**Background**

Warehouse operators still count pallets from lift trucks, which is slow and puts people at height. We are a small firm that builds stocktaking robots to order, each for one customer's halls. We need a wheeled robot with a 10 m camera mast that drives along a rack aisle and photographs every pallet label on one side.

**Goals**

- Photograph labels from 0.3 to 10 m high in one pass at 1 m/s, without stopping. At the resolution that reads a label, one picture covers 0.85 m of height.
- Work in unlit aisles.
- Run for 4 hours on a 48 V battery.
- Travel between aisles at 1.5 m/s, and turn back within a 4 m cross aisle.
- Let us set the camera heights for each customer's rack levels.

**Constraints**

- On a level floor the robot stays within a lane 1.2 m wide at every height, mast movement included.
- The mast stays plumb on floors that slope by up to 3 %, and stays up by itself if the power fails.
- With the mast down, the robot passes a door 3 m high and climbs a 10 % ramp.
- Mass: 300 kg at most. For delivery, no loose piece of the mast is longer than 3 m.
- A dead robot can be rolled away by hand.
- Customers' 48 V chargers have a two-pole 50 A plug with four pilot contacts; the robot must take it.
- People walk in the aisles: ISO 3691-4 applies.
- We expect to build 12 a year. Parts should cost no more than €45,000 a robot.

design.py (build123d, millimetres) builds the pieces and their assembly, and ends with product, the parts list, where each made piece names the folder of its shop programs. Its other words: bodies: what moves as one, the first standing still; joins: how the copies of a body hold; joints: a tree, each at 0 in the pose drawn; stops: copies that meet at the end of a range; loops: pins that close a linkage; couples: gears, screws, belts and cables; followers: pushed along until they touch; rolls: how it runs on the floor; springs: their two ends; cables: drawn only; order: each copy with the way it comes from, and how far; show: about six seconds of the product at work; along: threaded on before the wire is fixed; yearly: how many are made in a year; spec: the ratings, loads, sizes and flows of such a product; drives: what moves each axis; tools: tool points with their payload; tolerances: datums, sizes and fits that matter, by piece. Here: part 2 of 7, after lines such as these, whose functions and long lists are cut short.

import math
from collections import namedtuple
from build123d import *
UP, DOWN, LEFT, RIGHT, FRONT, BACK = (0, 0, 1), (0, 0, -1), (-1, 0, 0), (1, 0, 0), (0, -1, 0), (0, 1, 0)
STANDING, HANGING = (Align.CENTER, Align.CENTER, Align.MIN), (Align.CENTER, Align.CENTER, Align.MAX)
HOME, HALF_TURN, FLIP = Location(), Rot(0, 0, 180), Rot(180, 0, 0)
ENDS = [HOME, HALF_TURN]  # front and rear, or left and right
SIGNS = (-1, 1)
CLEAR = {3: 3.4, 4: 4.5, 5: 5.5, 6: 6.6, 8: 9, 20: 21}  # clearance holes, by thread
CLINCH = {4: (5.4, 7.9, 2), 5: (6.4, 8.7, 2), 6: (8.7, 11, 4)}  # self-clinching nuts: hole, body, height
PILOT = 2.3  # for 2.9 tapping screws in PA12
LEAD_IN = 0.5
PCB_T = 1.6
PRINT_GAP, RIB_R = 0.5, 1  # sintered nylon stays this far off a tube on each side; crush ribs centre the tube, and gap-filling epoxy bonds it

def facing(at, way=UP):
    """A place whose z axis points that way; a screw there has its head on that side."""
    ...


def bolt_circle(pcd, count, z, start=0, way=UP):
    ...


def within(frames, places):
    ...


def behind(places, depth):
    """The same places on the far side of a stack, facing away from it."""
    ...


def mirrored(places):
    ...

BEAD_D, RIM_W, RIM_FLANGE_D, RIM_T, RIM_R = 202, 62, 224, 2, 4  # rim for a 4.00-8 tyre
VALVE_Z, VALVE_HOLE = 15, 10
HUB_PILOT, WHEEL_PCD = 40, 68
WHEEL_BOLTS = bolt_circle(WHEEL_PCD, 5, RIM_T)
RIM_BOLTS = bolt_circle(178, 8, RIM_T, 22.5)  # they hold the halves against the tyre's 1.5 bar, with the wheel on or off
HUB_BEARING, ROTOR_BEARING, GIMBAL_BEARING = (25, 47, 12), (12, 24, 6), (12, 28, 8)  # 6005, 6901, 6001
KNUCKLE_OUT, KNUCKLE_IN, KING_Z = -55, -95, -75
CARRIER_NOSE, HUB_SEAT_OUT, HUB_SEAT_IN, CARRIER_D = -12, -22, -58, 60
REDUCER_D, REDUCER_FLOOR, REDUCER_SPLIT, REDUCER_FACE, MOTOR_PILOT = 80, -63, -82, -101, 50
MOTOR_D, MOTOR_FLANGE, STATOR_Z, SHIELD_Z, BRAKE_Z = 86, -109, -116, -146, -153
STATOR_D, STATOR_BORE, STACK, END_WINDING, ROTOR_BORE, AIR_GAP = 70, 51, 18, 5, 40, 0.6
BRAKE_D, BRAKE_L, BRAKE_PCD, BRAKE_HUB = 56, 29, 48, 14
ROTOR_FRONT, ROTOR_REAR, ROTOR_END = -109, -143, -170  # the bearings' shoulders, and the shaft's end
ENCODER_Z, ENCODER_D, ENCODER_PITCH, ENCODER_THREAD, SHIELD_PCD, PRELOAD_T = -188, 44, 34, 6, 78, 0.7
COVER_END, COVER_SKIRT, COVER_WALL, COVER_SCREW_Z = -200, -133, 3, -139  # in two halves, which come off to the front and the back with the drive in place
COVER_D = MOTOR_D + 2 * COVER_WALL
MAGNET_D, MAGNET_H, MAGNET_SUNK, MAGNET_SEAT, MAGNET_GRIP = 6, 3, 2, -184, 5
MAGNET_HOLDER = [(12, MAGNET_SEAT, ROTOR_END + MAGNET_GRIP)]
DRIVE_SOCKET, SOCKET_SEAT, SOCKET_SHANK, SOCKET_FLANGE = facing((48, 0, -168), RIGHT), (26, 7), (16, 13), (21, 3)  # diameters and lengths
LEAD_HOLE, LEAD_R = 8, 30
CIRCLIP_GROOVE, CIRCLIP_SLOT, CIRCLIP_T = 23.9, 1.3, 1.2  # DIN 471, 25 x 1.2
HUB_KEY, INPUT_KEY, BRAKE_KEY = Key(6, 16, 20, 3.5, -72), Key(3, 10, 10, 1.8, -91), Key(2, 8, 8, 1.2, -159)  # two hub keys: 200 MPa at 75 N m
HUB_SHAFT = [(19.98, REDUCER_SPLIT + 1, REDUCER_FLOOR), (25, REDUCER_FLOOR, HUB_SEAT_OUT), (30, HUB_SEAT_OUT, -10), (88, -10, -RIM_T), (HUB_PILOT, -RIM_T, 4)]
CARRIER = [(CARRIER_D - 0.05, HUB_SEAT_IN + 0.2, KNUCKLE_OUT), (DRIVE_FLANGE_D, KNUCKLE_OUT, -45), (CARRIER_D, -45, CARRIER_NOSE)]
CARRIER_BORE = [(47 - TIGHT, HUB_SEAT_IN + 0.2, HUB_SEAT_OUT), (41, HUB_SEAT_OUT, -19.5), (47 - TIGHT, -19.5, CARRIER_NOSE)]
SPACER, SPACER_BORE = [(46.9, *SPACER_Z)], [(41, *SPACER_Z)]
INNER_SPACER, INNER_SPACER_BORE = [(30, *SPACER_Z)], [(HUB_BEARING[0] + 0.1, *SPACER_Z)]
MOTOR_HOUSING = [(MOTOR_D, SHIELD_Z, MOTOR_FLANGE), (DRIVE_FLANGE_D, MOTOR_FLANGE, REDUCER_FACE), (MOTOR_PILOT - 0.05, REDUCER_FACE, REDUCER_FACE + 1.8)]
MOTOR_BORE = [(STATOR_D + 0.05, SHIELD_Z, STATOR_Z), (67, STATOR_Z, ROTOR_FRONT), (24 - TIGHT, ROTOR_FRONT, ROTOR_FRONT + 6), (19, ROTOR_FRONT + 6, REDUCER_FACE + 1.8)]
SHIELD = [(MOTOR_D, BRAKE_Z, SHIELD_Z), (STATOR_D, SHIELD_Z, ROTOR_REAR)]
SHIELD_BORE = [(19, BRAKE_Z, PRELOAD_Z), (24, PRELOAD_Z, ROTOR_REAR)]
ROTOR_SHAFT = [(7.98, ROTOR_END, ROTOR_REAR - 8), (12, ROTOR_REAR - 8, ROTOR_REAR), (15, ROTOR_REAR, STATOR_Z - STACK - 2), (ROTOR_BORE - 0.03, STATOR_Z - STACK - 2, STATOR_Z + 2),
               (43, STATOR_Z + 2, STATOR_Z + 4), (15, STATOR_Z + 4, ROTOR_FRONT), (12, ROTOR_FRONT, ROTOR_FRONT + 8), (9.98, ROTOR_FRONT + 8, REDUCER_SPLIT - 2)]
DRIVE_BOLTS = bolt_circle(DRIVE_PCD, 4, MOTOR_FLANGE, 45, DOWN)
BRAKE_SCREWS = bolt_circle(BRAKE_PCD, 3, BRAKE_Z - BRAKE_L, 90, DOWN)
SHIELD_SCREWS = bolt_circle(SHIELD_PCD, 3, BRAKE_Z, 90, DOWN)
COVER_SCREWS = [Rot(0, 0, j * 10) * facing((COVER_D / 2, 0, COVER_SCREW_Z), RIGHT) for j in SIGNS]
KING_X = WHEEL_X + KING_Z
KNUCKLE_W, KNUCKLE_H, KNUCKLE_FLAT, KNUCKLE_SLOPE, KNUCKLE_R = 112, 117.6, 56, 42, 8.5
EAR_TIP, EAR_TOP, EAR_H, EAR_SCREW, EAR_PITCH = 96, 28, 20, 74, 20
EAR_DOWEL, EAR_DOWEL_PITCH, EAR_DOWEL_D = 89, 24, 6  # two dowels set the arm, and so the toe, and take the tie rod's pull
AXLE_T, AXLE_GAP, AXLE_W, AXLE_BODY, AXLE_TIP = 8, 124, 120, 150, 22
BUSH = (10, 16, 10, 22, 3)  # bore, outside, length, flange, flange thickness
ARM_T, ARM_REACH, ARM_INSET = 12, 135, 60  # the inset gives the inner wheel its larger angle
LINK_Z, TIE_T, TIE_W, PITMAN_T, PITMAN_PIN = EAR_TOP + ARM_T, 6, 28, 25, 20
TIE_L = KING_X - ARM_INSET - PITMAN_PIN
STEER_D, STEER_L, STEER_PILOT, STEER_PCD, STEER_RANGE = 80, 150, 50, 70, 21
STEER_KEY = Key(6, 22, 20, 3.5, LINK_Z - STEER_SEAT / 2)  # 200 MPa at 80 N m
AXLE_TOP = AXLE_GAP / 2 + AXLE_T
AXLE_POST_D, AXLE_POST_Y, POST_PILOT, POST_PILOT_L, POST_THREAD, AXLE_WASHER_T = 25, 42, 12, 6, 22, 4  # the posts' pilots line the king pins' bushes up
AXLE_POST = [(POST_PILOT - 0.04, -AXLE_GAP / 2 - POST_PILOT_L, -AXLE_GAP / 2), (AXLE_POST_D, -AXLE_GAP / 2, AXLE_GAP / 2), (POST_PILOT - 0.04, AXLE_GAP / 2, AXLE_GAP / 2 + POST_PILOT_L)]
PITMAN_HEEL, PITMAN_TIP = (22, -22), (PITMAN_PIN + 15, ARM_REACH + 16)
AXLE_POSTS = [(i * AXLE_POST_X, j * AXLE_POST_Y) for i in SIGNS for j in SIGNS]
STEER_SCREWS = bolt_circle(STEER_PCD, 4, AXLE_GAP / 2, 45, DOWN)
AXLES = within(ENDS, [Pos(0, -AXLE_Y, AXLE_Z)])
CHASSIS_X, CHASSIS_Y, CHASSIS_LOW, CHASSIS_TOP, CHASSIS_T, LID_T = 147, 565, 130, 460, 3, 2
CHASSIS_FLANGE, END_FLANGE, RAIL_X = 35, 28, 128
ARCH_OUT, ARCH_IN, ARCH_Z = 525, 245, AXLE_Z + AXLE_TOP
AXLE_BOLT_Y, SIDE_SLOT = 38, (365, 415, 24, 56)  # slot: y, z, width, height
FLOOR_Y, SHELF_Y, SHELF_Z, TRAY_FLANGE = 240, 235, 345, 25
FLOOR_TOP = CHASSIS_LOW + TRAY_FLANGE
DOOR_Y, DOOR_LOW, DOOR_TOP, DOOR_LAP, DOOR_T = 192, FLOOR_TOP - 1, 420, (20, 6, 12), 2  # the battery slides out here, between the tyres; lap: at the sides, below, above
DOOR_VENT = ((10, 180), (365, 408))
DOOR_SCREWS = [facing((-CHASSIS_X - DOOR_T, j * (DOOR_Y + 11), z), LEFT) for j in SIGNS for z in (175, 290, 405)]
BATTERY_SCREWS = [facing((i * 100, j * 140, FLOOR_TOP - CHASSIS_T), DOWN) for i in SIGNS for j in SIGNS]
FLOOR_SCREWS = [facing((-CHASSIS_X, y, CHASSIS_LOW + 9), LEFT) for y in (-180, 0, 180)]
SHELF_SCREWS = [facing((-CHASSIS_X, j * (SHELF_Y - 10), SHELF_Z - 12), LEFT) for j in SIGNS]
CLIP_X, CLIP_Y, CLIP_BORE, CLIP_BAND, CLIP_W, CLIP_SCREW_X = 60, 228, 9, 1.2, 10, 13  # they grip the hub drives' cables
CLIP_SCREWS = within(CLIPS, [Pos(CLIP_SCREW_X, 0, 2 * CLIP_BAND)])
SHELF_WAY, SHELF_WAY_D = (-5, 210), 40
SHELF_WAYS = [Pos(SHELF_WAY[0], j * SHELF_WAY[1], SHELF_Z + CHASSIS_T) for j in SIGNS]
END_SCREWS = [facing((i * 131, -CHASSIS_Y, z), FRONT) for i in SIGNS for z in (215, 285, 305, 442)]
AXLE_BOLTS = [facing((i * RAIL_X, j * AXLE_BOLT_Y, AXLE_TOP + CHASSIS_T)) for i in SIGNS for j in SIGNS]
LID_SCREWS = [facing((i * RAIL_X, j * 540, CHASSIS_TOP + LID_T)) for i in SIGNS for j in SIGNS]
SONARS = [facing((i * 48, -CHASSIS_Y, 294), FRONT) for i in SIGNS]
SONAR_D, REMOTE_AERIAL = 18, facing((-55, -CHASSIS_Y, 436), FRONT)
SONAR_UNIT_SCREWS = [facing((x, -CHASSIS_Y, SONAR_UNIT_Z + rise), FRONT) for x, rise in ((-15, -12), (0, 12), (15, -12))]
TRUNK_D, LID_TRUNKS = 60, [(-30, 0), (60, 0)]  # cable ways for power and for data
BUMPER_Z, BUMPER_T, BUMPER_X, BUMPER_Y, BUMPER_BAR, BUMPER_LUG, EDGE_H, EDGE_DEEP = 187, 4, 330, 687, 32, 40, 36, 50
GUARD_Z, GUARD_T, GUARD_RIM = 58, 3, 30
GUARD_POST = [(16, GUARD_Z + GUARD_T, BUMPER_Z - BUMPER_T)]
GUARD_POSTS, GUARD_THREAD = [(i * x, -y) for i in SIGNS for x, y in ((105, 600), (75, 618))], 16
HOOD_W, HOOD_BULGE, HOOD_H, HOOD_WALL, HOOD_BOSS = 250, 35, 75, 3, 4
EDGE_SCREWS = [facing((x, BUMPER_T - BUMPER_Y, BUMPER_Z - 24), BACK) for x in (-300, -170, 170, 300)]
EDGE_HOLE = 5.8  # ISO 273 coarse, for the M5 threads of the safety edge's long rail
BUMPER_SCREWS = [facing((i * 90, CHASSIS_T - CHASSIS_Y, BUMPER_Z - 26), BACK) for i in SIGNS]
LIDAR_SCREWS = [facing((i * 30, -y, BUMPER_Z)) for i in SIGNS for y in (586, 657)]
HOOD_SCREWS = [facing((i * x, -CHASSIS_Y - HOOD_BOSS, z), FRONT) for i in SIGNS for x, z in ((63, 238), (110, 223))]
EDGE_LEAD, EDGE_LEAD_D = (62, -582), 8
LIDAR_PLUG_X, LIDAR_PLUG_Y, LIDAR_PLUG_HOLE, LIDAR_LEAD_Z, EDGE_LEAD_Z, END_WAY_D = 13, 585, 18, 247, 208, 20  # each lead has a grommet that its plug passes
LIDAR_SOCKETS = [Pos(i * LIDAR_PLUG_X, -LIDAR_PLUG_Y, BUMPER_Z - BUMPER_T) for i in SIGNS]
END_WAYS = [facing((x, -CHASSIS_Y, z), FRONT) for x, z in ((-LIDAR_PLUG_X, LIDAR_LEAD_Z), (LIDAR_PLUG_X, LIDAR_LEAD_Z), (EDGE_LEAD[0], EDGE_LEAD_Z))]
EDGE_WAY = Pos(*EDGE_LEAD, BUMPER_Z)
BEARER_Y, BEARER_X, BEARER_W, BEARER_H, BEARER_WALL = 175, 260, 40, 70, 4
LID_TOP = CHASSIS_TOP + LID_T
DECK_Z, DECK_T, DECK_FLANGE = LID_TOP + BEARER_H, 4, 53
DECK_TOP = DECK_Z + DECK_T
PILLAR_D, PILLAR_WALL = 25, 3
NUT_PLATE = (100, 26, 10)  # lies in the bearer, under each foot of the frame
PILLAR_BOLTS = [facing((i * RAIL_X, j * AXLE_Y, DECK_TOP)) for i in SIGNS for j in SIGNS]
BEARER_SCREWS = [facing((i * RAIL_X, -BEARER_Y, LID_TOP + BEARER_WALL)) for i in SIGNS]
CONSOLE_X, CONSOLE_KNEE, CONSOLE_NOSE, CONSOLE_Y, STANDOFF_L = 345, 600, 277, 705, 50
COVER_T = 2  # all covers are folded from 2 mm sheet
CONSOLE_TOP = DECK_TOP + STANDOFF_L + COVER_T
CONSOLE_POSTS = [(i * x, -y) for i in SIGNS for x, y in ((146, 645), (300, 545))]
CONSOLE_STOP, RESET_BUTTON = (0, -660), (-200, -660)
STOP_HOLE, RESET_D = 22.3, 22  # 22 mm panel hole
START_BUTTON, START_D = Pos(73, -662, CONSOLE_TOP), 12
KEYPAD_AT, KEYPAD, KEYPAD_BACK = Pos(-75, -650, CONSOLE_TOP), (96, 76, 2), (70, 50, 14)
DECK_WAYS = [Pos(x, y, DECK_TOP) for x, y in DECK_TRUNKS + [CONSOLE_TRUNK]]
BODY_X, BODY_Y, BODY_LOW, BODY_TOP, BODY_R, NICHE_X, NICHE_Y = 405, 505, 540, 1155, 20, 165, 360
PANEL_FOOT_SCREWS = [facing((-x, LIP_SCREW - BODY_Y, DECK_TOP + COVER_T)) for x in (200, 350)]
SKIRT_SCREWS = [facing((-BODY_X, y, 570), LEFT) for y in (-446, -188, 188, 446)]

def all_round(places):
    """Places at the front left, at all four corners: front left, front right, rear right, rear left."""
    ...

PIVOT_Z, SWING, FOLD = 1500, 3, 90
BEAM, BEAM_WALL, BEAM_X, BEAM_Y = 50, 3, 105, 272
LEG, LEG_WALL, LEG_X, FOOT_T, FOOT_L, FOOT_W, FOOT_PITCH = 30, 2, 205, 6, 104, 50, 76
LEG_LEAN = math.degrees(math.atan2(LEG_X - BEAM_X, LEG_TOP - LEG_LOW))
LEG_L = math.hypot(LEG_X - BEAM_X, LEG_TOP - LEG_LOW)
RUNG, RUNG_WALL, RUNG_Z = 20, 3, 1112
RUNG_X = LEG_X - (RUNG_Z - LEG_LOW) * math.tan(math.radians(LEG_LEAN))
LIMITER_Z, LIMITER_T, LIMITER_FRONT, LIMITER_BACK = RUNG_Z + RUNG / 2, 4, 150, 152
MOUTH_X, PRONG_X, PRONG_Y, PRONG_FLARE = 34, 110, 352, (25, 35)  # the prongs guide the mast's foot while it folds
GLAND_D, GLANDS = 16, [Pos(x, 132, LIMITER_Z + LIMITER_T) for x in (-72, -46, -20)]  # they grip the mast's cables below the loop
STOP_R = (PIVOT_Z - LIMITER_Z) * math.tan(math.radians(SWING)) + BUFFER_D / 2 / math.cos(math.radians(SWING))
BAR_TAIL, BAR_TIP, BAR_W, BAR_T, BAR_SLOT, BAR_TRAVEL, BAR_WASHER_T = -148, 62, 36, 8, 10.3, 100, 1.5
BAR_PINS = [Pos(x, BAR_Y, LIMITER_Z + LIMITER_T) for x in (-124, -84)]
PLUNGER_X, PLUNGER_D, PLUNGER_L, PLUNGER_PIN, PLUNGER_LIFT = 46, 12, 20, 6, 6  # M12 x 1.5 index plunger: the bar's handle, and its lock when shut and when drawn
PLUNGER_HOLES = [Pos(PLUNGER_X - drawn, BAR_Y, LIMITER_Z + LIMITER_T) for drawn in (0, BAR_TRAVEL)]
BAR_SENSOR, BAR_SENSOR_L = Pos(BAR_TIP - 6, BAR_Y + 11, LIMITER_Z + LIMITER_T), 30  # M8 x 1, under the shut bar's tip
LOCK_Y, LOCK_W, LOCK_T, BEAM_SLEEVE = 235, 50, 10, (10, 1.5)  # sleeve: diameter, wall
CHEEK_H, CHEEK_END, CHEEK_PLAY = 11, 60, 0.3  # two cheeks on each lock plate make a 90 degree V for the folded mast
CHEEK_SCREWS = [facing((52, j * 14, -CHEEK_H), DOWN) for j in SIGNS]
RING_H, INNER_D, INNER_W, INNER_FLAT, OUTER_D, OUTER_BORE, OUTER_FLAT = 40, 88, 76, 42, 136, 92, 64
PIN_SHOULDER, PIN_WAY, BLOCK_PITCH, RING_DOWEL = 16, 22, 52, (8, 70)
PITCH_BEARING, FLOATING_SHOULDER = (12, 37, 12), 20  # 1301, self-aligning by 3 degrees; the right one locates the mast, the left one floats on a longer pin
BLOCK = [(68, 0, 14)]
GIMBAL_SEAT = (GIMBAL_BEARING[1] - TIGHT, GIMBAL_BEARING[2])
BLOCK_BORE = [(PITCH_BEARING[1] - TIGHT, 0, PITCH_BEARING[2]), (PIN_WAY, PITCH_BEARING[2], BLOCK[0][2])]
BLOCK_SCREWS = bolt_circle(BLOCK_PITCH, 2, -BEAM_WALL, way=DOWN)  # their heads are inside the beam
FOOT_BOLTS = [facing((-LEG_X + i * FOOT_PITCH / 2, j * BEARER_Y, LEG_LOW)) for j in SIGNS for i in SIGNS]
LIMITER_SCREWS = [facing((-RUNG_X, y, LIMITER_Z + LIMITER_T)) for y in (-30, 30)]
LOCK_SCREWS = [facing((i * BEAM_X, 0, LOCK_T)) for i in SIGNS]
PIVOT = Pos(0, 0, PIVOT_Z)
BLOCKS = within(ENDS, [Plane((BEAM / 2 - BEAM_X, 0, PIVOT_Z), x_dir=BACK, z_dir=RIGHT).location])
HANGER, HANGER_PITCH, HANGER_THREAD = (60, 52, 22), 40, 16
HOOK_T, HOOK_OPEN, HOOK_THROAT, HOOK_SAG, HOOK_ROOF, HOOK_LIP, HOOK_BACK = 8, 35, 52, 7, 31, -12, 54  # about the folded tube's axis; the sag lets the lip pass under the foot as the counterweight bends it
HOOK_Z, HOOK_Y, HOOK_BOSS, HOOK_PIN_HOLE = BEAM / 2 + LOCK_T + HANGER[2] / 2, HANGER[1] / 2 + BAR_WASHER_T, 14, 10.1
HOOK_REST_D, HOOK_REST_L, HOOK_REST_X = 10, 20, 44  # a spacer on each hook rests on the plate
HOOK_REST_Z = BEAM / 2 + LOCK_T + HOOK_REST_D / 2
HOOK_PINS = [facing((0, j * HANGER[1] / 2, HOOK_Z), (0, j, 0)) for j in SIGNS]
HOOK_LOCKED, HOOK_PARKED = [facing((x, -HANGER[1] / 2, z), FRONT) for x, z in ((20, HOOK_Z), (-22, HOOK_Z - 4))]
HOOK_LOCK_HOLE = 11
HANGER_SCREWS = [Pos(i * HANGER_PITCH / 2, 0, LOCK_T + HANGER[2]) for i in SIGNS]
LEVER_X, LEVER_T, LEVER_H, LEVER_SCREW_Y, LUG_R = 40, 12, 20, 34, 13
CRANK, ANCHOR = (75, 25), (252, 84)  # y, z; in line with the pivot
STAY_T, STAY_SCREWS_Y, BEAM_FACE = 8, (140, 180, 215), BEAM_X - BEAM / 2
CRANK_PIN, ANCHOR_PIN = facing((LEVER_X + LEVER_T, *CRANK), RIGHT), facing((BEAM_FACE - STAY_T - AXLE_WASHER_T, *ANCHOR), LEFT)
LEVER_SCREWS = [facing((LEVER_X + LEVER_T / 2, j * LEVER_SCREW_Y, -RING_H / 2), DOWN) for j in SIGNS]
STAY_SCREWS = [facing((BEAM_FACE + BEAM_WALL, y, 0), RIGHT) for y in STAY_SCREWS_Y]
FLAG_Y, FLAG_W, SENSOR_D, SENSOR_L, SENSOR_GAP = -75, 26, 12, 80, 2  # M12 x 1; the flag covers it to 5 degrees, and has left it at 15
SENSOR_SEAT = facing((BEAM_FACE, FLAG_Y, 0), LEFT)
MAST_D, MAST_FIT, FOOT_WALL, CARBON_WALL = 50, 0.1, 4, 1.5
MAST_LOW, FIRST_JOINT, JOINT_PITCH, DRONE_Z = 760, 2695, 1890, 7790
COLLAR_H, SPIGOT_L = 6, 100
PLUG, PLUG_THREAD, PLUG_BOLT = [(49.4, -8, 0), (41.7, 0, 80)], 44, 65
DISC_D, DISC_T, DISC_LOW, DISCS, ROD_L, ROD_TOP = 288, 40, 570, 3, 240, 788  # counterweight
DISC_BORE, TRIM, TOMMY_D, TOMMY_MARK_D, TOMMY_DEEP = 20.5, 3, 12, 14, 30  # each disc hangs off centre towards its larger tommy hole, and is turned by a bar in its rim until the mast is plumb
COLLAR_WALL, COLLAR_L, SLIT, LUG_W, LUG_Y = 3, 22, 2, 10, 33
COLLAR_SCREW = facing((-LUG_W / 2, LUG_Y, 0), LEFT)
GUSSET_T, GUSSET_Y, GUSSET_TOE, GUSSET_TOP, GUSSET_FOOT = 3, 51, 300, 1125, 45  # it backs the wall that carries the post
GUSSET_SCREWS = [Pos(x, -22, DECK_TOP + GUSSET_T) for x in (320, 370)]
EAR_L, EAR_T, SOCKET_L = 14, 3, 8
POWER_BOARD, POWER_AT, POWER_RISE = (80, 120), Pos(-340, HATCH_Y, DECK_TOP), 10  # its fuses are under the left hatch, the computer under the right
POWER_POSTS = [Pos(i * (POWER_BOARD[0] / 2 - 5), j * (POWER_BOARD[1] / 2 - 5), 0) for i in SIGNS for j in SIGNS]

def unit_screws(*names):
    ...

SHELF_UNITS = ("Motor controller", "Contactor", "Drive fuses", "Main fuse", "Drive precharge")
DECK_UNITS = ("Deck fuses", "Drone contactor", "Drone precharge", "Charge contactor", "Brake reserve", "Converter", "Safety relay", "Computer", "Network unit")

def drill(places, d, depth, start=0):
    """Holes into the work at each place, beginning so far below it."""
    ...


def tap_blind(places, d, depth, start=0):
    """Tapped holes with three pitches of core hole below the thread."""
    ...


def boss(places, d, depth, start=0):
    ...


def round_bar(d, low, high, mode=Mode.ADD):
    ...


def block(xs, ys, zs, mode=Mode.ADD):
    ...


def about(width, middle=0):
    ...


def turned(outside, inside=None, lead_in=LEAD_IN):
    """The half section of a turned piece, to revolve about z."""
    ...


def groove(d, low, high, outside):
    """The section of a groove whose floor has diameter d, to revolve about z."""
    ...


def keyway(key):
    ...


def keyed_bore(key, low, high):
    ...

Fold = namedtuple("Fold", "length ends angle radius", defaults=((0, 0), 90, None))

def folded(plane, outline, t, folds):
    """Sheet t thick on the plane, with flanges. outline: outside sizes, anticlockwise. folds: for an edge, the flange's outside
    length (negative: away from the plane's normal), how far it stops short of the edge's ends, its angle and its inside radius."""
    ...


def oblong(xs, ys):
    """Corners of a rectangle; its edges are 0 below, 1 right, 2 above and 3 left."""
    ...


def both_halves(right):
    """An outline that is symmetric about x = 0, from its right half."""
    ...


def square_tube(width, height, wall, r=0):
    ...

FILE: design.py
def round_fit(d, low, inside):
    """The section of a printed socket for a round tube, or of a plug inside one, with six crush ribs."""
    out = -1 if inside else 1
    with BuildSketch(Plane.XY.offset(low)) as fit:
        Circle(d / 2 + out * PRINT_GAP)
        with PolarLocations(d / 2 + out * RIB_R, 6, 0 if inside else 30):
            Circle(RIB_R, mode=Mode.ADD if inside else Mode.SUBTRACT)
    return fit.sketch


def sockets(places, plug):
    """The threaded noses of round sockets, each with its mouth."""
    boss(places, plug.thread, plug.nose, -plug.nose)
    drill(places, 0.7 * plug.thread, plug.nose / 2, -plug.nose)


def collar(z=0, length=COLLAR_L, lug=LUG_W):
    """A slit collar for the mast's tube, drawn shut by one tapping screw."""
    screw = [Pos(0, 0, z) * COLLAR_SCREW]
    round_bar(MAST_D + 2 * COLLAR_WALL, *about(length, z))
    block((-LUG_W / 2, LUG_W), (MAST_D / 2, LUG_Y + 5), about(lug, z))
    round_bar(MAST_D + MAST_FIT, *about(2 * length, z), Mode.SUBTRACT)
    block(about(SLIT), (0, 2 * LUG_Y), about(length, z), Mode.SUBTRACT)
    drill(screw, CLEAR[3], LUG_W / 2)
    drill(screw, PILOT, 2 * LUG_W)


# Wheel and hub drive


def make_rim_half():
    seat, edge = BEAD_D / 2, RIM_W / 2
    with BuildPart() as rim:
        with BuildSketch(Plane.XZ) as half:
            Polygon((HUB_PILOT / 2 + 0.2, 0), (seat, 0), (seat, edge), (RIM_FLANGE_D / 2, edge), (RIM_FLANGE_D / 2, edge + RIM_T),
                    (seat - RIM_T, edge + RIM_T), (seat - RIM_T, RIM_T), (HUB_PILOT / 2 + 0.2, RIM_T), align=None)
            for corner, r in (((seat, 0), RIM_R + RIM_T), ((seat - RIM_T, RIM_T), RIM_R), ((seat, edge), RIM_R), ((seat - RIM_T, edge + RIM_T), RIM_R + RIM_T)):
                fillet(half.vertices().sort_by_distance(corner)[0], r)
        revolve(axis=Axis.Z)
        drill(WHEEL_BOLTS, CLEAR[8], RIM_T)
        drill(RIM_BOLTS, CLEAR[6], RIM_T)
        drill([facing((seat + 1, 0, VALVE_Z), RIGHT)], VALVE_HOLE, RIM_T + 2)
    return rim.part


def make_hub_shaft():
    with BuildPart() as shaft:
        revolve(turned(HUB_SHAFT), Axis.Z)
        revolve(groove(CIRCLIP_GROOVE, HUB_SEAT_IN - CIRCLIP_SLOT, HUB_SEAT_IN, HUB_BEARING[0]), Axis.Z, mode=Mode.SUBTRACT)
        for side in ENDS:
            extrude(side * keyway(HUB_KEY), HUB_KEY.width, mode=Mode.SUBTRACT)
        drill(WHEEL_BOLTS, 8, RIM_T - HUB_SHAFT[3][1])
    return shaft.part


def make_hub_carrier():
    with BuildPart() as carrier:
        revolve(turned(CARRIER, CARRIER_BORE), Axis.Z)
        drill(DRIVE_BOLTS, 6, CARRIER_NOSE - MOTOR_FLANGE)
    return carrier.part


def make_bearing_spacer():
    with BuildPart() as spacer:
        revolve(turned(SPACER, SPACER_BORE), Axis.Z)
    return spacer.part


def make_inner_spacer():
    with BuildPart() as spacer:
        revolve(turned(INNER_SPACER, INNER_SPACER_BORE), Axis.Z)
    return spacer.part


KING_PINS = [facing((0, j * KNUCKLE_H / 2, KING_Z), (0, j, 0)) for j in SIGNS]
EAR_HOLES = [facing((i * EAR_SCREW, EAR_TOP, KING_Z + j * EAR_PITCH / 2), BACK) for i in SIGNS for j in SIGNS]
EAR_DOWELS = [facing((i * EAR_DOWEL, EAR_TOP, KING_Z + j * EAR_DOWEL_PITCH / 2), BACK) for i in SIGNS for j in SIGNS]


def knuckle_outline():
    side, top, low = KNUCKLE_W / 2, KNUCKLE_H / 2, EAR_TOP - EAR_H
    with BuildSketch() as outline:
        Polygon(*both_halves([(KNUCKLE_FLAT / 2, -top), (side, -KNUCKLE_SLOPE), (side, low), (EAR_TIP, low), (EAR_TIP, EAR_TOP), (side, EAR_TOP), (side, KNUCKLE_SLOPE), (KNUCKLE_FLAT / 2, top)]), align=None)
        fillet([v for v in outline.vertices() if abs(abs(v.X) - side) < 0.1 and low - 1 < v.Y < EAR_TOP + 1], KNUCKLE_R)
    return outline.sketch


def make_knuckle():
    with BuildPart() as knuckle:
        extrude(Pos(0, 0, KNUCKLE_IN) * knuckle_outline(), KNUCKLE_OUT - KNUCKLE_IN, UP)
        round_bar(REDUCER_D, KNUCKLE_IN, REDUCER_FLOOR, Mode.SUBTRACT)
        round_bar(CARRIER_BORE[1][0], REDUCER_FLOOR, HUB_SEAT_IN, Mode.SUBTRACT)
        round_bar(CARRIER_D, HUB_SEAT_IN, KNUCKLE_OUT, Mode.SUBTRACT)
        for d, z, way in ((REDUCER_D, KNUCKLE_IN, DOWN), (CARRIER_D, KNUCKLE_OUT, UP)):
            with Locations(facing((0, 0, z), way)):
                Cone(d / 2, d / 2 + LEAD_IN, LEAD_IN, align=HANGING, mode=Mode.SUBTRACT)
        drill(DRIVE_BOLTS, CLEAR[6], KNUCKLE_OUT - MOTOR_FLANGE)
        drill(KING_PINS, 8, KNUCKLE_H / 2)
        drill(EAR_HOLES, 6, EAR_H)
        drill(EAR_DOWELS, EAR_DOWEL_D, EAR_H)
    return knuckle.part


MOTOR_THREAD = 12


def make_motor_housing():
    with BuildPart() as housing:
        revolve(turned(MOTOR_HOUSING, MOTOR_BORE), Axis.Z)
        drill(DRIVE_BOLTS, CLEAR[6], REDUCER_FACE - MOTOR_FLANGE)
        tap_blind(SHIELD_SCREWS, 4, MOTOR_THREAD, SHIELD_Z - BRAKE_Z)
        drill(within(ENDS, COVER_SCREWS), 4, (COVER_D - STATOR_D) / 2 + 1)
    return housing.part


LEAD_WAY = [facing((0, -LEAD_R, ROTOR_REAR))]


def make_end_shield():
    """Of steel, because the brake's disc rubs on it."""
    with BuildPart() as shield:
        revolve(turned(SHIELD, SHIELD_BORE), Axis.Z)
        drill(BRAKE_SCREWS, 3, BRAKE_L + ROTOR_REAR - BRAKE_Z)
        drill(SHIELD_SCREWS, CLEAR[4], ROTOR_REAR - BRAKE_Z)
        drill(LEAD_WAY, LEAD_HOLE, ROTOR_REAR - BRAKE_Z)
    return shield.part


def make_rotor_shaft():
    with BuildPart() as shaft:
        revolve(turned(ROTOR_SHAFT, lead_in=0.3), Axis.Z)
        for key in (INPUT_KEY, BRAKE_KEY):
            extrude(keyway(key), key.width, mode=Mode.SUBTRACT)
    return shaft.part


def make_magnet_holder():
    """Of aluminium: it keeps the encoder's magnet off the steel shaft, which carries the brake coil's field."""
    with BuildPart() as holder:
        revolve(turned(MAGNET_HOLDER), Axis.Z)
        round_bar(BRAKE_KEY.shaft + 0.1, ROTOR_END, ROTOR_END + MAGNET_GRIP, Mode.SUBTRACT)
        round_bar(MAGNET_D + 0.1, MAGNET_SEAT, MAGNET_SEAT + MAGNET_SUNK, Mode.SUBTRACT)
    return holder.part


def make_drive_lid():
    """Half of the cup over brake and encoder; its skirt is screwed to the motor's housing."""
    with BuildPart() as lid:
        round_bar(COVER_D, COVER_END, COVER_SKIRT)
        fillet(lid.edges().sort_by(Axis.Z)[0], COVER_WALL)
        boss(COVER_SCREWS, 9, COVER_WALL)
        round_bar(MOTOR_D, COVER_END + COVER_WALL, COVER_SKIRT, Mode.SUBTRACT)
        block((-COVER_D, 0), about(2 * COVER_D), (COVER_END, COVER_SKIRT), Mode.SUBTRACT)
        drill(COVER_SCREWS, CLEAR[4], 2 * COVER_WALL)
    return lid.part


def make_drive_cover():
    """The other half, with the drive's socket."""
    with BuildPart() as cover:
        add(make_drive_lid())
        boss([DRIVE_SOCKET], *SOCKET_SEAT)
        drill([DRIVE_SOCKET], SOCKET_SHANK[0] + 2 * PRINT_GAP, SOCKET_SEAT[1])
    return cover.part


def make_encoder_board():
    with BuildPart() as board:
        round_bar(ENCODER_D, 0, PCB_T)
        drill(bolt_circle(ENCODER_PITCH, 2, PCB_T), 3.2, PCB_T)
    return board.part


# Axle and steering


def axle_blank():
    with BuildSketch() as blank:
        Polygon(*both_halves([(AXLE_BODY, -AXLE_W / 2), (KING_X + AXLE_TIP, -AXLE_TIP + 4), (KING_X + AXLE_TIP, AXLE_TIP - 4), (AXLE_BODY, AXLE_W / 2)]), align=None)
        fillet(blank.vertices(), 15)
        with Locations((-KING_X, 0), (KING_X, 0)):
            Circle(BUSH[1] / 2, mode=Mode.SUBTRACT)
        with Locations(*AXLE_POSTS):
            Circle(POST_PILOT / 2, mode=Mode.SUBTRACT)
    return blank.sketch


def make_lower_axle_plate():
    with BuildPart() as plate:
        extrude(Pos(0, 0, -AXLE_TOP) * axle_blank(), AXLE_T, UP)
    return plate.part


def make_upper_axle_plate():
    with BuildPart() as plate:
        extrude(Pos(0, 0, AXLE_GAP / 2) * axle_blank(), AXLE_T, UP)
        round_bar(STEER_PILOT + 0.3, AXLE_GAP / 2, AXLE_TOP, Mode.SUBTRACT)
        drill(STEER_SCREWS, CLEAR[6], AXLE_T)
        drill(AXLE_BOLTS, 8, AXLE_T + CHASSIS_T)
    return plate.part


def tapped_post(rows, d, depth):
    with BuildPart() as post:
        revolve(turned(rows), Axis.Z)
        tap_blind([facing((0, 0, rows[0][1]), DOWN), facing((0, 0, rows[-1][2]))], d, depth)
    return post.part


def make_axle_post():
    return tapped_post(AXLE_POST, 8, POST_THREAD)


ARM_SCREWS = [Pos(i * EAR_PITCH / 2, EAR_SCREW, ARM_T / 2) for i in SIGNS]
ARM_DOWELS = [Pos(i * EAR_DOWEL_PITCH / 2, EAR_DOWEL, ARM_T / 2) for i in SIGNS]


def make_steering_arm():
    """About the king pin, for a right front wheel; turned over, it serves the left one."""
    with BuildPart() as arm:
        with BuildSketch() as outline:
            Polygon((-EAR_PITCH, EAR_SCREW - 9), (EAR_PITCH, EAR_SCREW - 9), (EAR_PITCH, EAR_TIP), (2 - ARM_INSET, ARM_REACH + 22), (-ARM_INSET - 21, ARM_REACH - 2), align=None)
            fillet(outline.vertices(), 6)
        extrude(amount=ARM_T / 2, both=True)
        drill(ARM_SCREWS, CLEAR[6], ARM_T)
        drill(ARM_DOWELS, EAR_DOWEL_D, ARM_T)
        drill([Pos(-ARM_INSET, ARM_REACH, ARM_T / 2)], 8, ARM_T)
    return arm.part


def make_pitman_arm():
    with BuildPart() as arm:
        with BuildSketch(Plane.XY.offset(LINK_Z - PITMAN_T)) as outline:
            Polygon(*both_halves([PITMAN_HEEL, PITMAN_TIP]), align=None)
            fillet(outline.vertices(), 10)
        extrude(amount=PITMAN_T)
        keyed_bore(STEER_KEY, LINK_Z - PITMAN_T, LINK_Z)
        drill([Pos(i * PITMAN_PIN, ARM_REACH, LINK_Z) for i in SIGNS], 8, PITMAN_T)
    return arm.part


def make_tie_rod():
    with BuildPart() as rod:
        with BuildSketch():
            SlotCenterToCenter(TIE_L, TIE_W)
            with GridLocations(TIE_L, 0, 2, 1):
                Circle(BUSH[1] / 2, mode=Mode.SUBTRACT)
        extrude(amount=TIE_T)
    return rod.part


# Chassis


def make_chassis_side():
    end = CHASSIS_Y - CHASSIS_T
    right = [(ARCH_IN, CHASSIS_LOW), (ARCH_IN, ARCH_Z), (ARCH_OUT, ARCH_Z), (ARCH_OUT, CHASSIS_LOW), (end, CHASSIS_LOW), (end, CHASSIS_TOP)]
    arch, wall = Fold(CHASSIS_FLANGE, (4, 4)), Plane.YZ.offset(-CHASSIS_X)
    with BuildPart() as side:
        add(folded(wall, both_halves(right), CHASSIS_T, {1: arch, 9: arch, 4: Fold(END_FLANGE), 6: Fold(END_FLANGE), 5: Fold(CHASSIS_FLANGE)}))
        with BuildSketch(wall):
            with Locations(*[(j * SIDE_SLOT[0], SIDE_SLOT[1]) for j in SIGNS]):
                RectangleRounded(*SIDE_SLOT[2:], 5)
            with Locations((0, (DOOR_LOW + DOOR_TOP) / 2)):
                RectangleRounded(2 * DOOR_Y, DOOR_TOP - DOOR_LOW, 8)
        extrude(amount=CHASSIS_T, mode=Mode.SUBTRACT)
        drill(FLOOR_SCREWS + SHELF_SCREWS, CLEAR[5], CHASSIS_T)
        drill(within(ENDS, END_SCREWS), CLINCH[5][0], 2 * CHASSIS_T)
        drill(DOOR_SCREWS, CLINCH[5][0], DOOR_T + CHASSIS_T)
        drill(within(AXLES, AXLE_BOLTS), CLEAR[8], CHASSIS_T)
        drill(within(AXLES, AXLE_BOLTS), 14, CHASSIS_T, ARCH_Z + CHASSIS_T - CHASSIS_TOP)  # lets the axle's bolts and their driver through
        drill(LID_SCREWS, CLINCH[5][0], LID_T + CHASSIS_T)
        drill(PILLAR_BOLTS + within(ENDS, BEARER_SCREWS), CLINCH[6][0], DECK_TOP - CHASSIS_TOP + CHASSIS_T)
    return side.part


def make_chassis_door():
    beside, below, above = DOOR_LAP
    with BuildPart() as door:
        with BuildSketch(Plane.YZ.offset(-CHASSIS_X - DOOR_T)) as outline:
            Polygon(*oblong(about(2 * (DOOR_Y + beside)), (DOOR_LOW - below, DOOR_TOP + above)), align=None)
            Polygon(*oblong(*DOOR_VENT), align=None, mode=Mode.SUBTRACT)
            fillet(outline.vertices(), 5)
        extrude(amount=DOOR_T)
        drill(DOOR_SCREWS, CLEAR[5], DOOR_T)
    return door.part


def make_chassis_end():
    with BuildPart() as end:
        with BuildSketch(Plane.XZ.offset(CHASSIS_Y - CHASSIS_T)):
            with Locations((0, (CHASSIS_LOW + LID_TOP) / 2)):
                RectangleRounded(2 * CHASSIS_X, LID_TOP - CHASSIS_LOW, 2)
        extrude(amount=CHASSIS_T)
        drill(END_SCREWS, CLEAR[5], CHASSIS_T)
        drill(BUMPER_SCREWS, CLEAR[6], CHASSIS_T)
        drill(HOOD_SCREWS, CLINCH[4][0], HOOD_BOSS + CHASSIS_T)
        drill(SONARS, SONAR_D + 0.4, CHASSIS_T)
        drill(SONAR_UNIT_SCREWS, CLEAR[3], CHASSIS_T)
        drill([REMOTE_AERIAL], CLEAR[6], CHASSIS_T)
        drill(END_WAYS, END_WAY_D, CHASSIS_T)
    return end.part


def make_chassis_floor():
    """Its flanges point down, so that the battery slides off it."""
    with BuildPart() as floor:
        add(folded(Plane.XY.offset(FLOOR_TOP - CHASSIS_T), oblong(about(2 * (CHASSIS_X - CHASSIS_T)), about(2 * FLOOR_Y)), CHASSIS_T, dict.fromkeys(range(4), Fold(-TRAY_FLANGE))))
        drill(within(ENDS, FLOOR_SCREWS), CLINCH[5][0], 2 * CHASSIS_T)
        drill(BATTERY_SCREWS, CLEAR[6], CHASSIS_T)
        drill(CLIP_SCREWS, 4, 2 * CLIP_BAND + CHASSIS_T)
    return floor.part


def make_shelf():
    with BuildPart() as shelf:
        add(folded(Plane.XY.offset(SHELF_Z), oblong(about(2 * (CHASSIS_X - CHASSIS_T)), about(2 * SHELF_Y)), CHASSIS_T, {1: Fold(-TRAY_FLANGE), 3: Fold(-TRAY_FLANGE)}))
        drill(within(ENDS, SHELF_SCREWS), CLINCH[5][0], 2 * CHASSIS_T)
        drill(unit_screws(*SHELF_UNITS), CLINCH[4][0], EAR_T + CHASSIS_T)
        drill(SHELF_WAYS, SHELF_WAY_D, CHASSIS_T)
    return shelf.part


def make_chassis_lid():
    with BuildPart() as lid:
        with BuildSketch(Plane.XY.offset(CHASSIS_TOP)):
            RectangleRounded(2 * CHASSIS_X, 2 * (CHASSIS_Y - CHASSIS_T) - 1, 2)
            with Locations(*LID_TRUNKS):
                Circle(TRUNK_D / 2, mode=Mode.SUBTRACT)
        extrude(amount=LID_T)
        drill(LID_SCREWS, CLEAR[5], LID_T)
        drill(PILLAR_BOLTS + within(ENDS, BEARER_SCREWS), CLEAR[6], DECK_TOP - CHASSIS_TOP)
    return lid.part


GUARD_TOP_SCREWS = [Pos(x, y, BUMPER_Z) for x, y in GUARD_POSTS]
GUARD_SCREWS = [facing((x, y, GUARD_Z), DOWN) for x, y in GUARD_POSTS]


def make_bumper_plate():
    bar = BUMPER_BAR - BUMPER_Y
    right = [(BUMPER_X, -BUMPER_Y), (BUMPER_X, bar), (CHASSIS_X + 45, bar), (CHASSIS_X, bar + 45), (CHASSIS_X, -CHASSIS_Y)]
    with BuildPart() as plate:
        add(folded(Plane.XY.offset(BUMPER_Z - BUMPER_T), both_halves(right), BUMPER_T, {9: Fold(-EDGE_H), 4: Fold(-BUMPER_LUG, (32, 32))}))
        drill(EDGE_SCREWS, EDGE_HOLE, BUMPER_T)
        drill(LIDAR_SCREWS, CLEAR[5], BUMPER_T)
        drill(BUMPER_SCREWS, CLINCH[6][0], CHASSIS_T + BUMPER_T)
        drill(GUARD_TOP_SCREWS, CLEAR[6], BUMPER_T)
        drill(LIDAR_SOCKETS, LIDAR_PLUG_HOLE, BUMPER_T, -BUMPER_T)
        drill([EDGE_WAY], EDGE_LEAD_D, BUMPER_T)
    return plate.part


def make_lidar_guard():
    rim = Fold(GUARD_RIM)
    with BuildPart() as guard:
        add(folded(Plane.XY.offset(GUARD_Z), both_halves([(60, -BUMPER_Y - 3), (160, -635), (160, -CHASSIS_Y - 5)]), GUARD_T, {0: rim, 1: rim, 3: rim, 4: rim}))
        drill(GUARD_SCREWS, CLEAR[6], GUARD_T)
    return guard.part


def make_guard_post():
    return tapped_post(GUARD_POST, 6, GUARD_THREAD)


def make_lidar_hood():
    radius = (HOOD_W**2 / 4 + HOOD_BULGE**2) / (2 * HOOD_BULGE)
    centre = Pos(0, radius - CHASSIS_Y - HOOD_BULGE, 0)
    with BuildPart() as hood:
        with Locations(centre):
            round_bar(2 * radius, BUMPER_Z, BUMPER_Z + HOOD_H)
            round_bar(2 * (radius - HOOD_WALL), BUMPER_Z, BUMPER_Z + HOOD_H - HOOD_WALL, Mode.SUBTRACT)
        block(about(HOOD_W), (-CHASSIS_Y - HOOD_BULGE - 1, -CHASSIS_Y), (BUMPER_Z, BUMPER_Z + HOOD_H), Mode.INTERSECT)
        boss(HOOD_SCREWS, 15, HOOD_BOSS + HOOD_BULGE, -HOOD_BULGE)
        with Locations(centre):
            round_bar(2 * radius, BUMPER_Z, BUMPER_Z + HOOD_H, Mode.INTERSECT)
        drill(HOOD_SCREWS, CLEAR[4], HOOD_BOSS)
        drill(HOOD_SCREWS, 9, HOOD_BULGE, -HOOD_BULGE)
    return hood.part


# Deck and frame


BEARER_PLACE = Pos(0, -BEARER_Y, LID_TOP + BEARER_H / 2)


def make_bearer():
    with BuildPart() as bearer:
        extrude(Plane.YZ * square_tube(BEARER_W, BEARER_H, BEARER_WALL, 1.5 * BEARER_WALL), BEARER_X, both=True)
        local = [BEARER_PLACE.inverse()]
        drill(within(local, BEARER_SCREWS), CLEAR[6], BEARER_WALL)
        drill(within(local, BEARER_SCREWS), 12, BEARER_WALL, BEARER_WALL - BEARER_H)  # the screw and its driver go through here
        drill(within(local, within(ENDS, FOOT_BOLTS)), CLEAR[8], FOOT_T + DECK_T + BEARER_WALL)
    return bearer.part


def make_nut_plate():
    with BuildPart() as plate:
        with BuildSketch():
            RectangleRounded(*NUT_PLATE[:2], 3)
            with GridLocations(FOOT_PITCH, 0, 2, 1):
                Circle(8 / 2, mode=Mode.SUBTRACT)
        extrude(amount=-NUT_PLATE[2])
    return plate.part


def make_pillar():
    with BuildPart() as pillar:
        with BuildSketch():
            Circle(PILLAR_D / 2)
            Circle(PILLAR_D / 2 - PILLAR_WALL, mode=Mode.SUBTRACT)
        extrude(amount=BEARER_H)
    return pillar.part


CONSOLE_RIGHT = [(CONSOLE_NOSE, -CONSOLE_Y), (CONSOLE_X, -CONSOLE_KNEE), (CONSOLE_X, -BODY_Y - 1)]

CONSOLE_SCREWS = [Pos(x, y, CONSOLE_TOP) for x, y in CONSOLE_POSTS]
STANDOFF_SCREWS = [facing((x, y, DECK_Z), DOWN) for x, y in CONSOLE_POSTS]


def make_deck():
    side, edge = Fold(DECK_FLANGE, (15, 15)), BODY_X - COVER_T
    with BuildPart() as deck:
        add(folded(Plane.XY.offset(DECK_Z), both_halves(CONSOLE_RIGHT + [(edge, -BODY_Y - 1), (edge, BODY_Y)]), DECK_T, {3: side, 5: side}))
        drill(PILLAR_BOLTS, CLEAR[6], DECK_T)
        drill(within(ENDS, FOOT_BOLTS), CLEAR[8], FOOT_T + DECK_T)
        drill(STANDOFF_SCREWS, CLEAR[5], DECK_T)
        drill(all_round(PANEL_FOOT_SCREWS) + within(ENDS, SKIRT_SCREWS) + unit_screws(*DECK_UNITS), 4, EAR_T + DECK_T)
        drill(within([POWER_AT], POWER_POSTS), 3, DECK_T)
        drill(DECK_WAYS, TRUNK_D, DECK_T)
        drill(GUSSET_SCREWS, CLINCH[5][0], GUSSET_T + DECK_T)
    return deck.part


def make_console():
    with BuildPart() as console:
        add(folded(Plane.XY.offset(CONSOLE_TOP - COVER_T), both_halves(CONSOLE_RIGHT), COVER_T, {k: Fold(DECK_TOP - CONSOLE_TOP + 0.5) for k in (0, 1, 3, 4, 5)}))
        drill(CONSOLE_SCREWS, CLEAR[5], COVER_T)
        drill([Pos(*at, CONSOLE_TOP) for at in (CONSOLE_STOP, RESET_BUTTON)], STOP_HOLE, COVER_T)
        drill([START_BUTTON], START_D + 0.2, COVER_T)
        with BuildSketch(Plane(KEYPAD_AT)):
            RectangleRounded(KEYPAD_BACK[0] + 2, KEYPAD_BACK[1] + 2, 2)
        extrude(amount=-COVER_T, mode=Mode.SUBTRACT)
    return console.part


def make_frame_foot():
    with BuildPart() as foot:
        with BuildSketch():
            RectangleRounded(FOOT_L, FOOT_W, 5)
            with GridLocations(FOOT_PITCH, 0, 2, 1):
                Circle(CLEAR[8] / 2, mode=Mode.SUBTRACT)
            Circle(5.25, mode=Mode.SUBTRACT)  # vents the leg
        extrude(amount=FOOT_T)
    return foot.part


def make_frame_leg():
    with BuildPart() as leg:
        extrude(Pos(0, 0, -LEG) * square_tube(LEG, LEG, LEG_WALL, 1.5 * LEG_WALL), LEG_L + 2 * LEG, UP)
        for z, keep in ((0, Keep.TOP), (LEG_L, Keep.BOTTOM)):
            split(bisect_by=Plane(Pos(0, 0, z) * Rot(0, -LEG_LEAN, 0)), keep=keep)
    return leg.part


def make_frame_rung():
    with BuildPart() as rung:
        extrude(Plane.XZ * square_tube(RUNG, RUNG, RUNG_WALL, 1.5 * RUNG_WALL), BEARER_Y - LEG / 2, both=True)
        drill(within([Pos(RUNG_X, 0, -RUNG_Z)], LIMITER_SCREWS), CLEAR[5], LIMITER_T + RUNG)
    return rung.part


BEAM_PLACE = Pos(-BEAM_X, 0, PIVOT_Z)
TO_RIGHT_BEAM = [(HALF_TURN * BEAM_PLACE).inverse() * PIVOT]  # both beams are drilled alike; the right one carries the damper's stay and the sensor
BEAM_SCREWS = within([BEAM_PLACE.inverse() * BLOCKS[0]], BLOCK_SCREWS) + within(TO_RIGHT_BEAM, STAY_SCREWS)
LOCK_HOLES, SENSOR_HOLE = [Pos(0, j * LOCK_Y, BEAM / 2) for j in SIGNS], within(TO_RIGHT_BEAM, [SENSOR_SEAT])


def make_gimbal_beam():
    with BuildPart() as beam:
        extrude(Plane.XZ * square_tube(BEAM, BEAM, BEAM_WALL, 2 * BEAM_WALL), BEAM_Y, both=True)
        drill([facing((-BEAM / 2, 0, 0), LEFT)], PIN_WAY, BEAM)
        drill(BEAM_SCREWS, CLEAR[6], BEAM_WALL)
        drill(BEAM_SCREWS, 12, BEAM_WALL, BEAM_WALL - BEAM)  # the screw and its driver go through here
        drill(LOCK_HOLES, BEAM_SLEEVE[0] + 0.2, BEAM)
        drill(SENSOR_HOLE, SENSOR_D, BEAM_WALL)
        drill(behind(SENSOR_HOLE, BEAM), SENSOR_D + 1, BEAM_WALL)
    return beam.part


def make_beam_sleeve():
    """Welded through the beam, so that the lock plate's screw clamps solid metal."""
    return round_tube(*BEAM_SLEEVE, -BEAM, 0)


def make_lock_plate():
    with BuildPart() as plate:
        with BuildSketch():
            RectangleRounded(2 * BEAM_X + BEAM, LOCK_W, 3)
        extrude(amount=LOCK_T)
        drill(LOCK_SCREWS, CLEAR[6], LOCK_T)
        drill(within(ENDS, CHEEK_SCREWS), 5, CHEEK_H + LOCK_T)
        drill(HANGER_SCREWS, 6, HANGER[2] + LOCK_T)
    return plate.part


def make_lock_cheek():
    toe = MAST_D / 2 * math.tan(math.radians(22.5)) + CHEEK_PLAY
    with BuildPart() as cheek:
        with BuildSketch(Plane.XZ):
            Polygon((toe, 0), (toe + CHEEK_H, -CHEEK_H), (CHEEK_END, -CHEEK_H), (CHEEK_END, 0), align=None)
        extrude(amount=LOCK_W / 2, both=True)
        block((toe + 1, CHEEK_END), about(LOCK_W), (-CHEEK_H, 0), Mode.INTERSECT)  # blunts the toe
        drill(CHEEK_SCREWS, CLEAR[5], CHEEK_H)
    return cheek.part


HANGER_PINS = within([Pos(0, 0, -BEAM / 2)], HOOK_PINS + [HOOK_LOCKED, HOOK_PARKED])


def make_hook_hanger():
    """About its lock plate."""
    with BuildPart() as hanger:
        block(about(HANGER[0]), about(HANGER[1]), (LOCK_T, LOCK_T + HANGER[2]))
        drill(HANGER_SCREWS, CLEAR[6], HANGER[2])
        tap_blind(HANGER_PINS, 8, HANGER_THREAD)
    return hanger.part


def make_fold_hook():
    """Flat, about the folded tube's axis. A ramp leads from its horn to its lip; fully open, its back meets the right beam."""
    top, seat = HOOK_Z + HOOK_BOSS, HOOK_THROAT / 2 - MAST_D / 2 - HOOK_SAG
    opened = Pos(0, HOOK_Z) * Rot(0, 0, -HOOK_OPEN) * Pos(BEAM_X, -HOOK_Z)
    with BuildPart() as hook:
        with BuildSketch() as outline:
            Polygon((HOOK_LIP, top), (HOOK_LIP, seat - 28), (26, seat - 74), (34, seat - 66), (30, seat - 48), (HOOK_BACK, seat - 18), (HOOK_BACK, HOOK_Z + 2), (20, top), align=None)
            fillet([v for v in outline.vertices() if v.Y > 0 or v.Y < seat - 58], 4)
            with Locations(opened):
                RectangleRounded(BEAM, BEAM, 2 * BEAM_WALL, mode=Mode.SUBTRACT)
            with Locations((0, (seat + HOOK_ROOF - HOOK_THROAT / 2) / 2)):
                SlotOverall(HOOK_ROOF - seat + HOOK_THROAT / 2, HOOK_THROAT, rotation=90, mode=Mode.SUBTRACT)
            Rectangle(-HOOK_LIP, HOOK_ROOF, align=(Align.MAX, Align.MIN), mode=Mode.SUBTRACT)
        extrude(amount=HOOK_T / 2, both=True)
        drill([Pos(0, HOOK_Z, HOOK_T / 2)], HOOK_PIN_HOLE, HOOK_T)
        drill([Pos(HOOK_LOCKED.position.X, HOOK_Z, HOOK_T / 2)], HOOK_LOCK_HOLE, HOOK_T)
        drill([Pos(HOOK_REST_X, HOOK_REST_Z, HOOK_T / 2)], CLEAR[5], HOOK_T)
    return hook.part


def fold_lever_blank():
    (y, z), foot, tail = CRANK, RING_H / 2, about(FLAG_W, FLAG_Y)
    with BuildPart() as lever:
        with BuildSketch(Plane.YZ.offset(LEVER_X)) as outline:
            Polygon((tail[0], -FLAG_W / 2), (tail[1], -FLAG_W / 2), (tail[1], foot), (y - LUG_R - 4, foot), (y - LUG_R + 4, z - LUG_R), (y + LUG_R, z - LUG_R), (y + LUG_R, foot + LEVER_H),
                    (tail[1], foot + LEVER_H), (tail[0], FLAG_W / 2), align=None)
            fillet(outline.vertices(), 4)
        extrude(amount=LEVER_T)
        drill([CRANK_PIN], 8, LEVER_T)
    return lever.part


def make_fold_lever():
    with BuildPart() as lever:
        add(fold_lever_blank())
        drill(LEVER_SCREWS, 6, RING_H + LEVER_H)
    return lever.part


def make_damper_stay():
    (y, z), front, edge = ANCHOR, STAY_SCREWS_Y[0] - LUG_R, BEAM / 2 - 2 * BEAM_WALL
    with BuildPart() as stay:
        with BuildSketch(Plane.YZ.offset(BEAM_FACE - STAY_T)) as outline:
            Polygon((front, -LUG_R), (LOCK_Y, -LUG_R), (y + LUG_R, z - LUG_R), (y + LUG_R, z + LUG_R), (y - LUG_R, z + LUG_R), (STAY_SCREWS_Y[1], edge), (front, edge), align=None)
            fillet(outline.vertices(), 6)
        extrude(amount=STAY_T)
        drill(STAY_SCREWS, 6, BEAM_WALL + STAY_T)
        drill([ANCHOR_PIN], 8, AXLE_WASHER_T + STAY_T)
    return stay.part


def make_swing_limiter():
    side, (flare_x, flare_y) = RUNG_X + RUNG / 2 + 2, PRONG_FLARE
    mouth = [(MOUTH_X, 0), (MOUTH_X, flare_y - PRONG_Y), (MOUTH_X + flare_x, -PRONG_Y)]
    with BuildPart() as limiter:
        with BuildSketch(Plane.XY.offset(LIMITER_Z)) as outline:
            Polygon(*both_halves(mouth + [(PRONG_X, -PRONG_Y), (PRONG_X, -LIMITER_FRONT), (side, -LIMITER_FRONT), (side, LIMITER_BACK)]), align=None)
            Circle(STOP_R, mode=Mode.SUBTRACT)
            fillet([v for v in outline.vertices() if abs(v.Y) > 1], 6)
        extrude(amount=LIMITER_T)
        drill(BAR_PINS, 8.2, LIMITER_T)
        drill(PLUNGER_HOLES, PLUNGER_PIN + 0.1, LIMITER_T)
        drill([BAR_SENSOR], 8, LIMITER_T)
        drill(GLANDS, GLAND_D + 0.4, LIMITER_T)
        drill(LIMITER_SCREWS + mirrored(LIMITER_SCREWS), CLEAR[5], LIMITER_T)
    return limiter.part


def make_stop_bar():
    """A sliding bolt: it closes the limiter's mouth at work, and is drawn back to fold the mast."""
    shut, drawn = BAR_PINS[0].position.X, BAR_PINS[1].position.X + BAR_TRAVEL
    with BuildPart() as bar:
        with BuildSketch():
            with Locations(((BAR_TAIL + BAR_TIP) / 2, 0)):
                RectangleRounded(BAR_TIP - BAR_TAIL, BAR_W, 5)
            with Locations(((shut + drawn) / 2, 0)):
                SlotOverall(drawn - shut + 10, BAR_SLOT, mode=Mode.SUBTRACT)
            with Locations((PLUNGER_X, 0)):
                Circle(PLUNGER_D / 2, mode=Mode.SUBTRACT)
        extrude(amount=BAR_T)
    return bar.part


# Gimbal and mast


def make_bearing_block():
    with BuildPart() as disc:
        revolve(turned(BLOCK, BLOCK_BORE), Axis.Z)
        drill(BLOCK_SCREWS, 6, BEAM_WALL + BLOCK[0][2])
    return disc.part


ROLL_PINS = within(ENDS, [facing((0, -INNER_FLAT, 0), FRONT)])
PITCH_PINS = within(ENDS, [facing((-OUTER_FLAT, 0, 0), LEFT)])
PITCH_SPACER = (PITCH_BEARING[0] + 0.1, 18, PIN_SHOULDER - PITCH_BEARING[2])
ROLL_SEATS = within(ROLL_PINS, [Pos(0, 0, PIN_SHOULDER)])
RING_DOWEL_HOLE = facing((INNER_W / 2, 0, 0), RIGHT)


def outer_ring_outline():
    with BuildSketch() as outline:
        Circle(OUTER_D / 2)
        Rectangle(2 * OUTER_FLAT, 2 * (INNER_FLAT + PIN_SHOULDER), mode=Mode.INTERSECT)
    return outline.sketch


def inner_ring_outline():
    with BuildSketch() as outline:
        Circle(INNER_D / 2)
        Rectangle(INNER_W, 2 * INNER_FLAT, mode=Mode.INTERSECT)
    return outline.sketch


def gimbal_ring(outline, bore):
    with BuildPart() as ring:
        extrude(outline, RING_H / 2, both=True)
        round_bar(bore, *about(RING_H), Mode.SUBTRACT)
        chamfer([e for e in ring.edges().filter_by(GeomType.CIRCLE) if abs(e.radius - bore / 2) < 0.01], LEAD_IN)
    return ring.part


def make_outer_ring():
    with BuildPart() as ring:
        add(gimbal_ring(outer_ring_outline(), OUTER_BORE))
        drill(PITCH_PINS, 10, OUTER_FLAT)
        drill(ROLL_SEATS, *GIMBAL_SEAT)
        drill(ROLL_SEATS, PIN_WAY, OUTER_FLAT)
        drill(LEVER_SCREWS, CLEAR[6], RING_H)
    return ring.part


def make_inner_ring():
    with BuildPart() as ring:
        add(gimbal_ring(inner_ring_outline(), MAST_D + MAST_FIT))
        drill(ROLL_PINS, 10, INNER_FLAT)
        drill([RING_DOWEL_HOLE], RING_DOWEL[0], INNER_W)
    return ring.part


def round_tube(d, wall, low, high):
    with BuildPart() as tube:
        with BuildSketch(Plane.XY.offset(low)):
            Circle(d / 2)
            Circle(d / 2 - wall, mode=Mode.SUBTRACT)
        extrude(amount=high - low)
    return tube.part


CROSS_BOLT = facing((-MAST_D / 2, 0, PLUG_BOLT), LEFT)
FOOT_TOP = FIRST_JOINT - COLLAR_H / 2


def make_mast_foot():
    """A dowel through the gimbal's inner ring carries it; its holes lie on the line that the folded mast's bending leaves unstressed."""
    with BuildPart() as tube:
        add(round_tube(MAST_D, FOOT_WALL, MAST_LOW, FOOT_TOP))
        drill([PIVOT * RING_DOWEL_HOLE], RING_DOWEL[0], INNER_W)
        drill([Pos(0, 0, MAST_LOW) * CROSS_BOLT], 8.2, MAST_D)
    return tube.part


def make_mast_plug():
    with BuildPart() as plug:
        revolve(turned(PLUG), Axis.Z)
        tap_blind([facing((0, 0, PLUG[0][1]), DOWN)], 20, PLUG_THREAD)
        drill([CROSS_BOLT], 8.2, MAST_D)
    return plug.part


def counterweight_blank():
    with BuildPart() as disc:
        with BuildSketch():
            with Locations((-TRIM, 0)):
                Circle(DISC_D / 2)
            Circle(DISC_BORE / 2, mode=Mode.SUBTRACT)
        extrude(amount=DISC_T)
    return disc.part
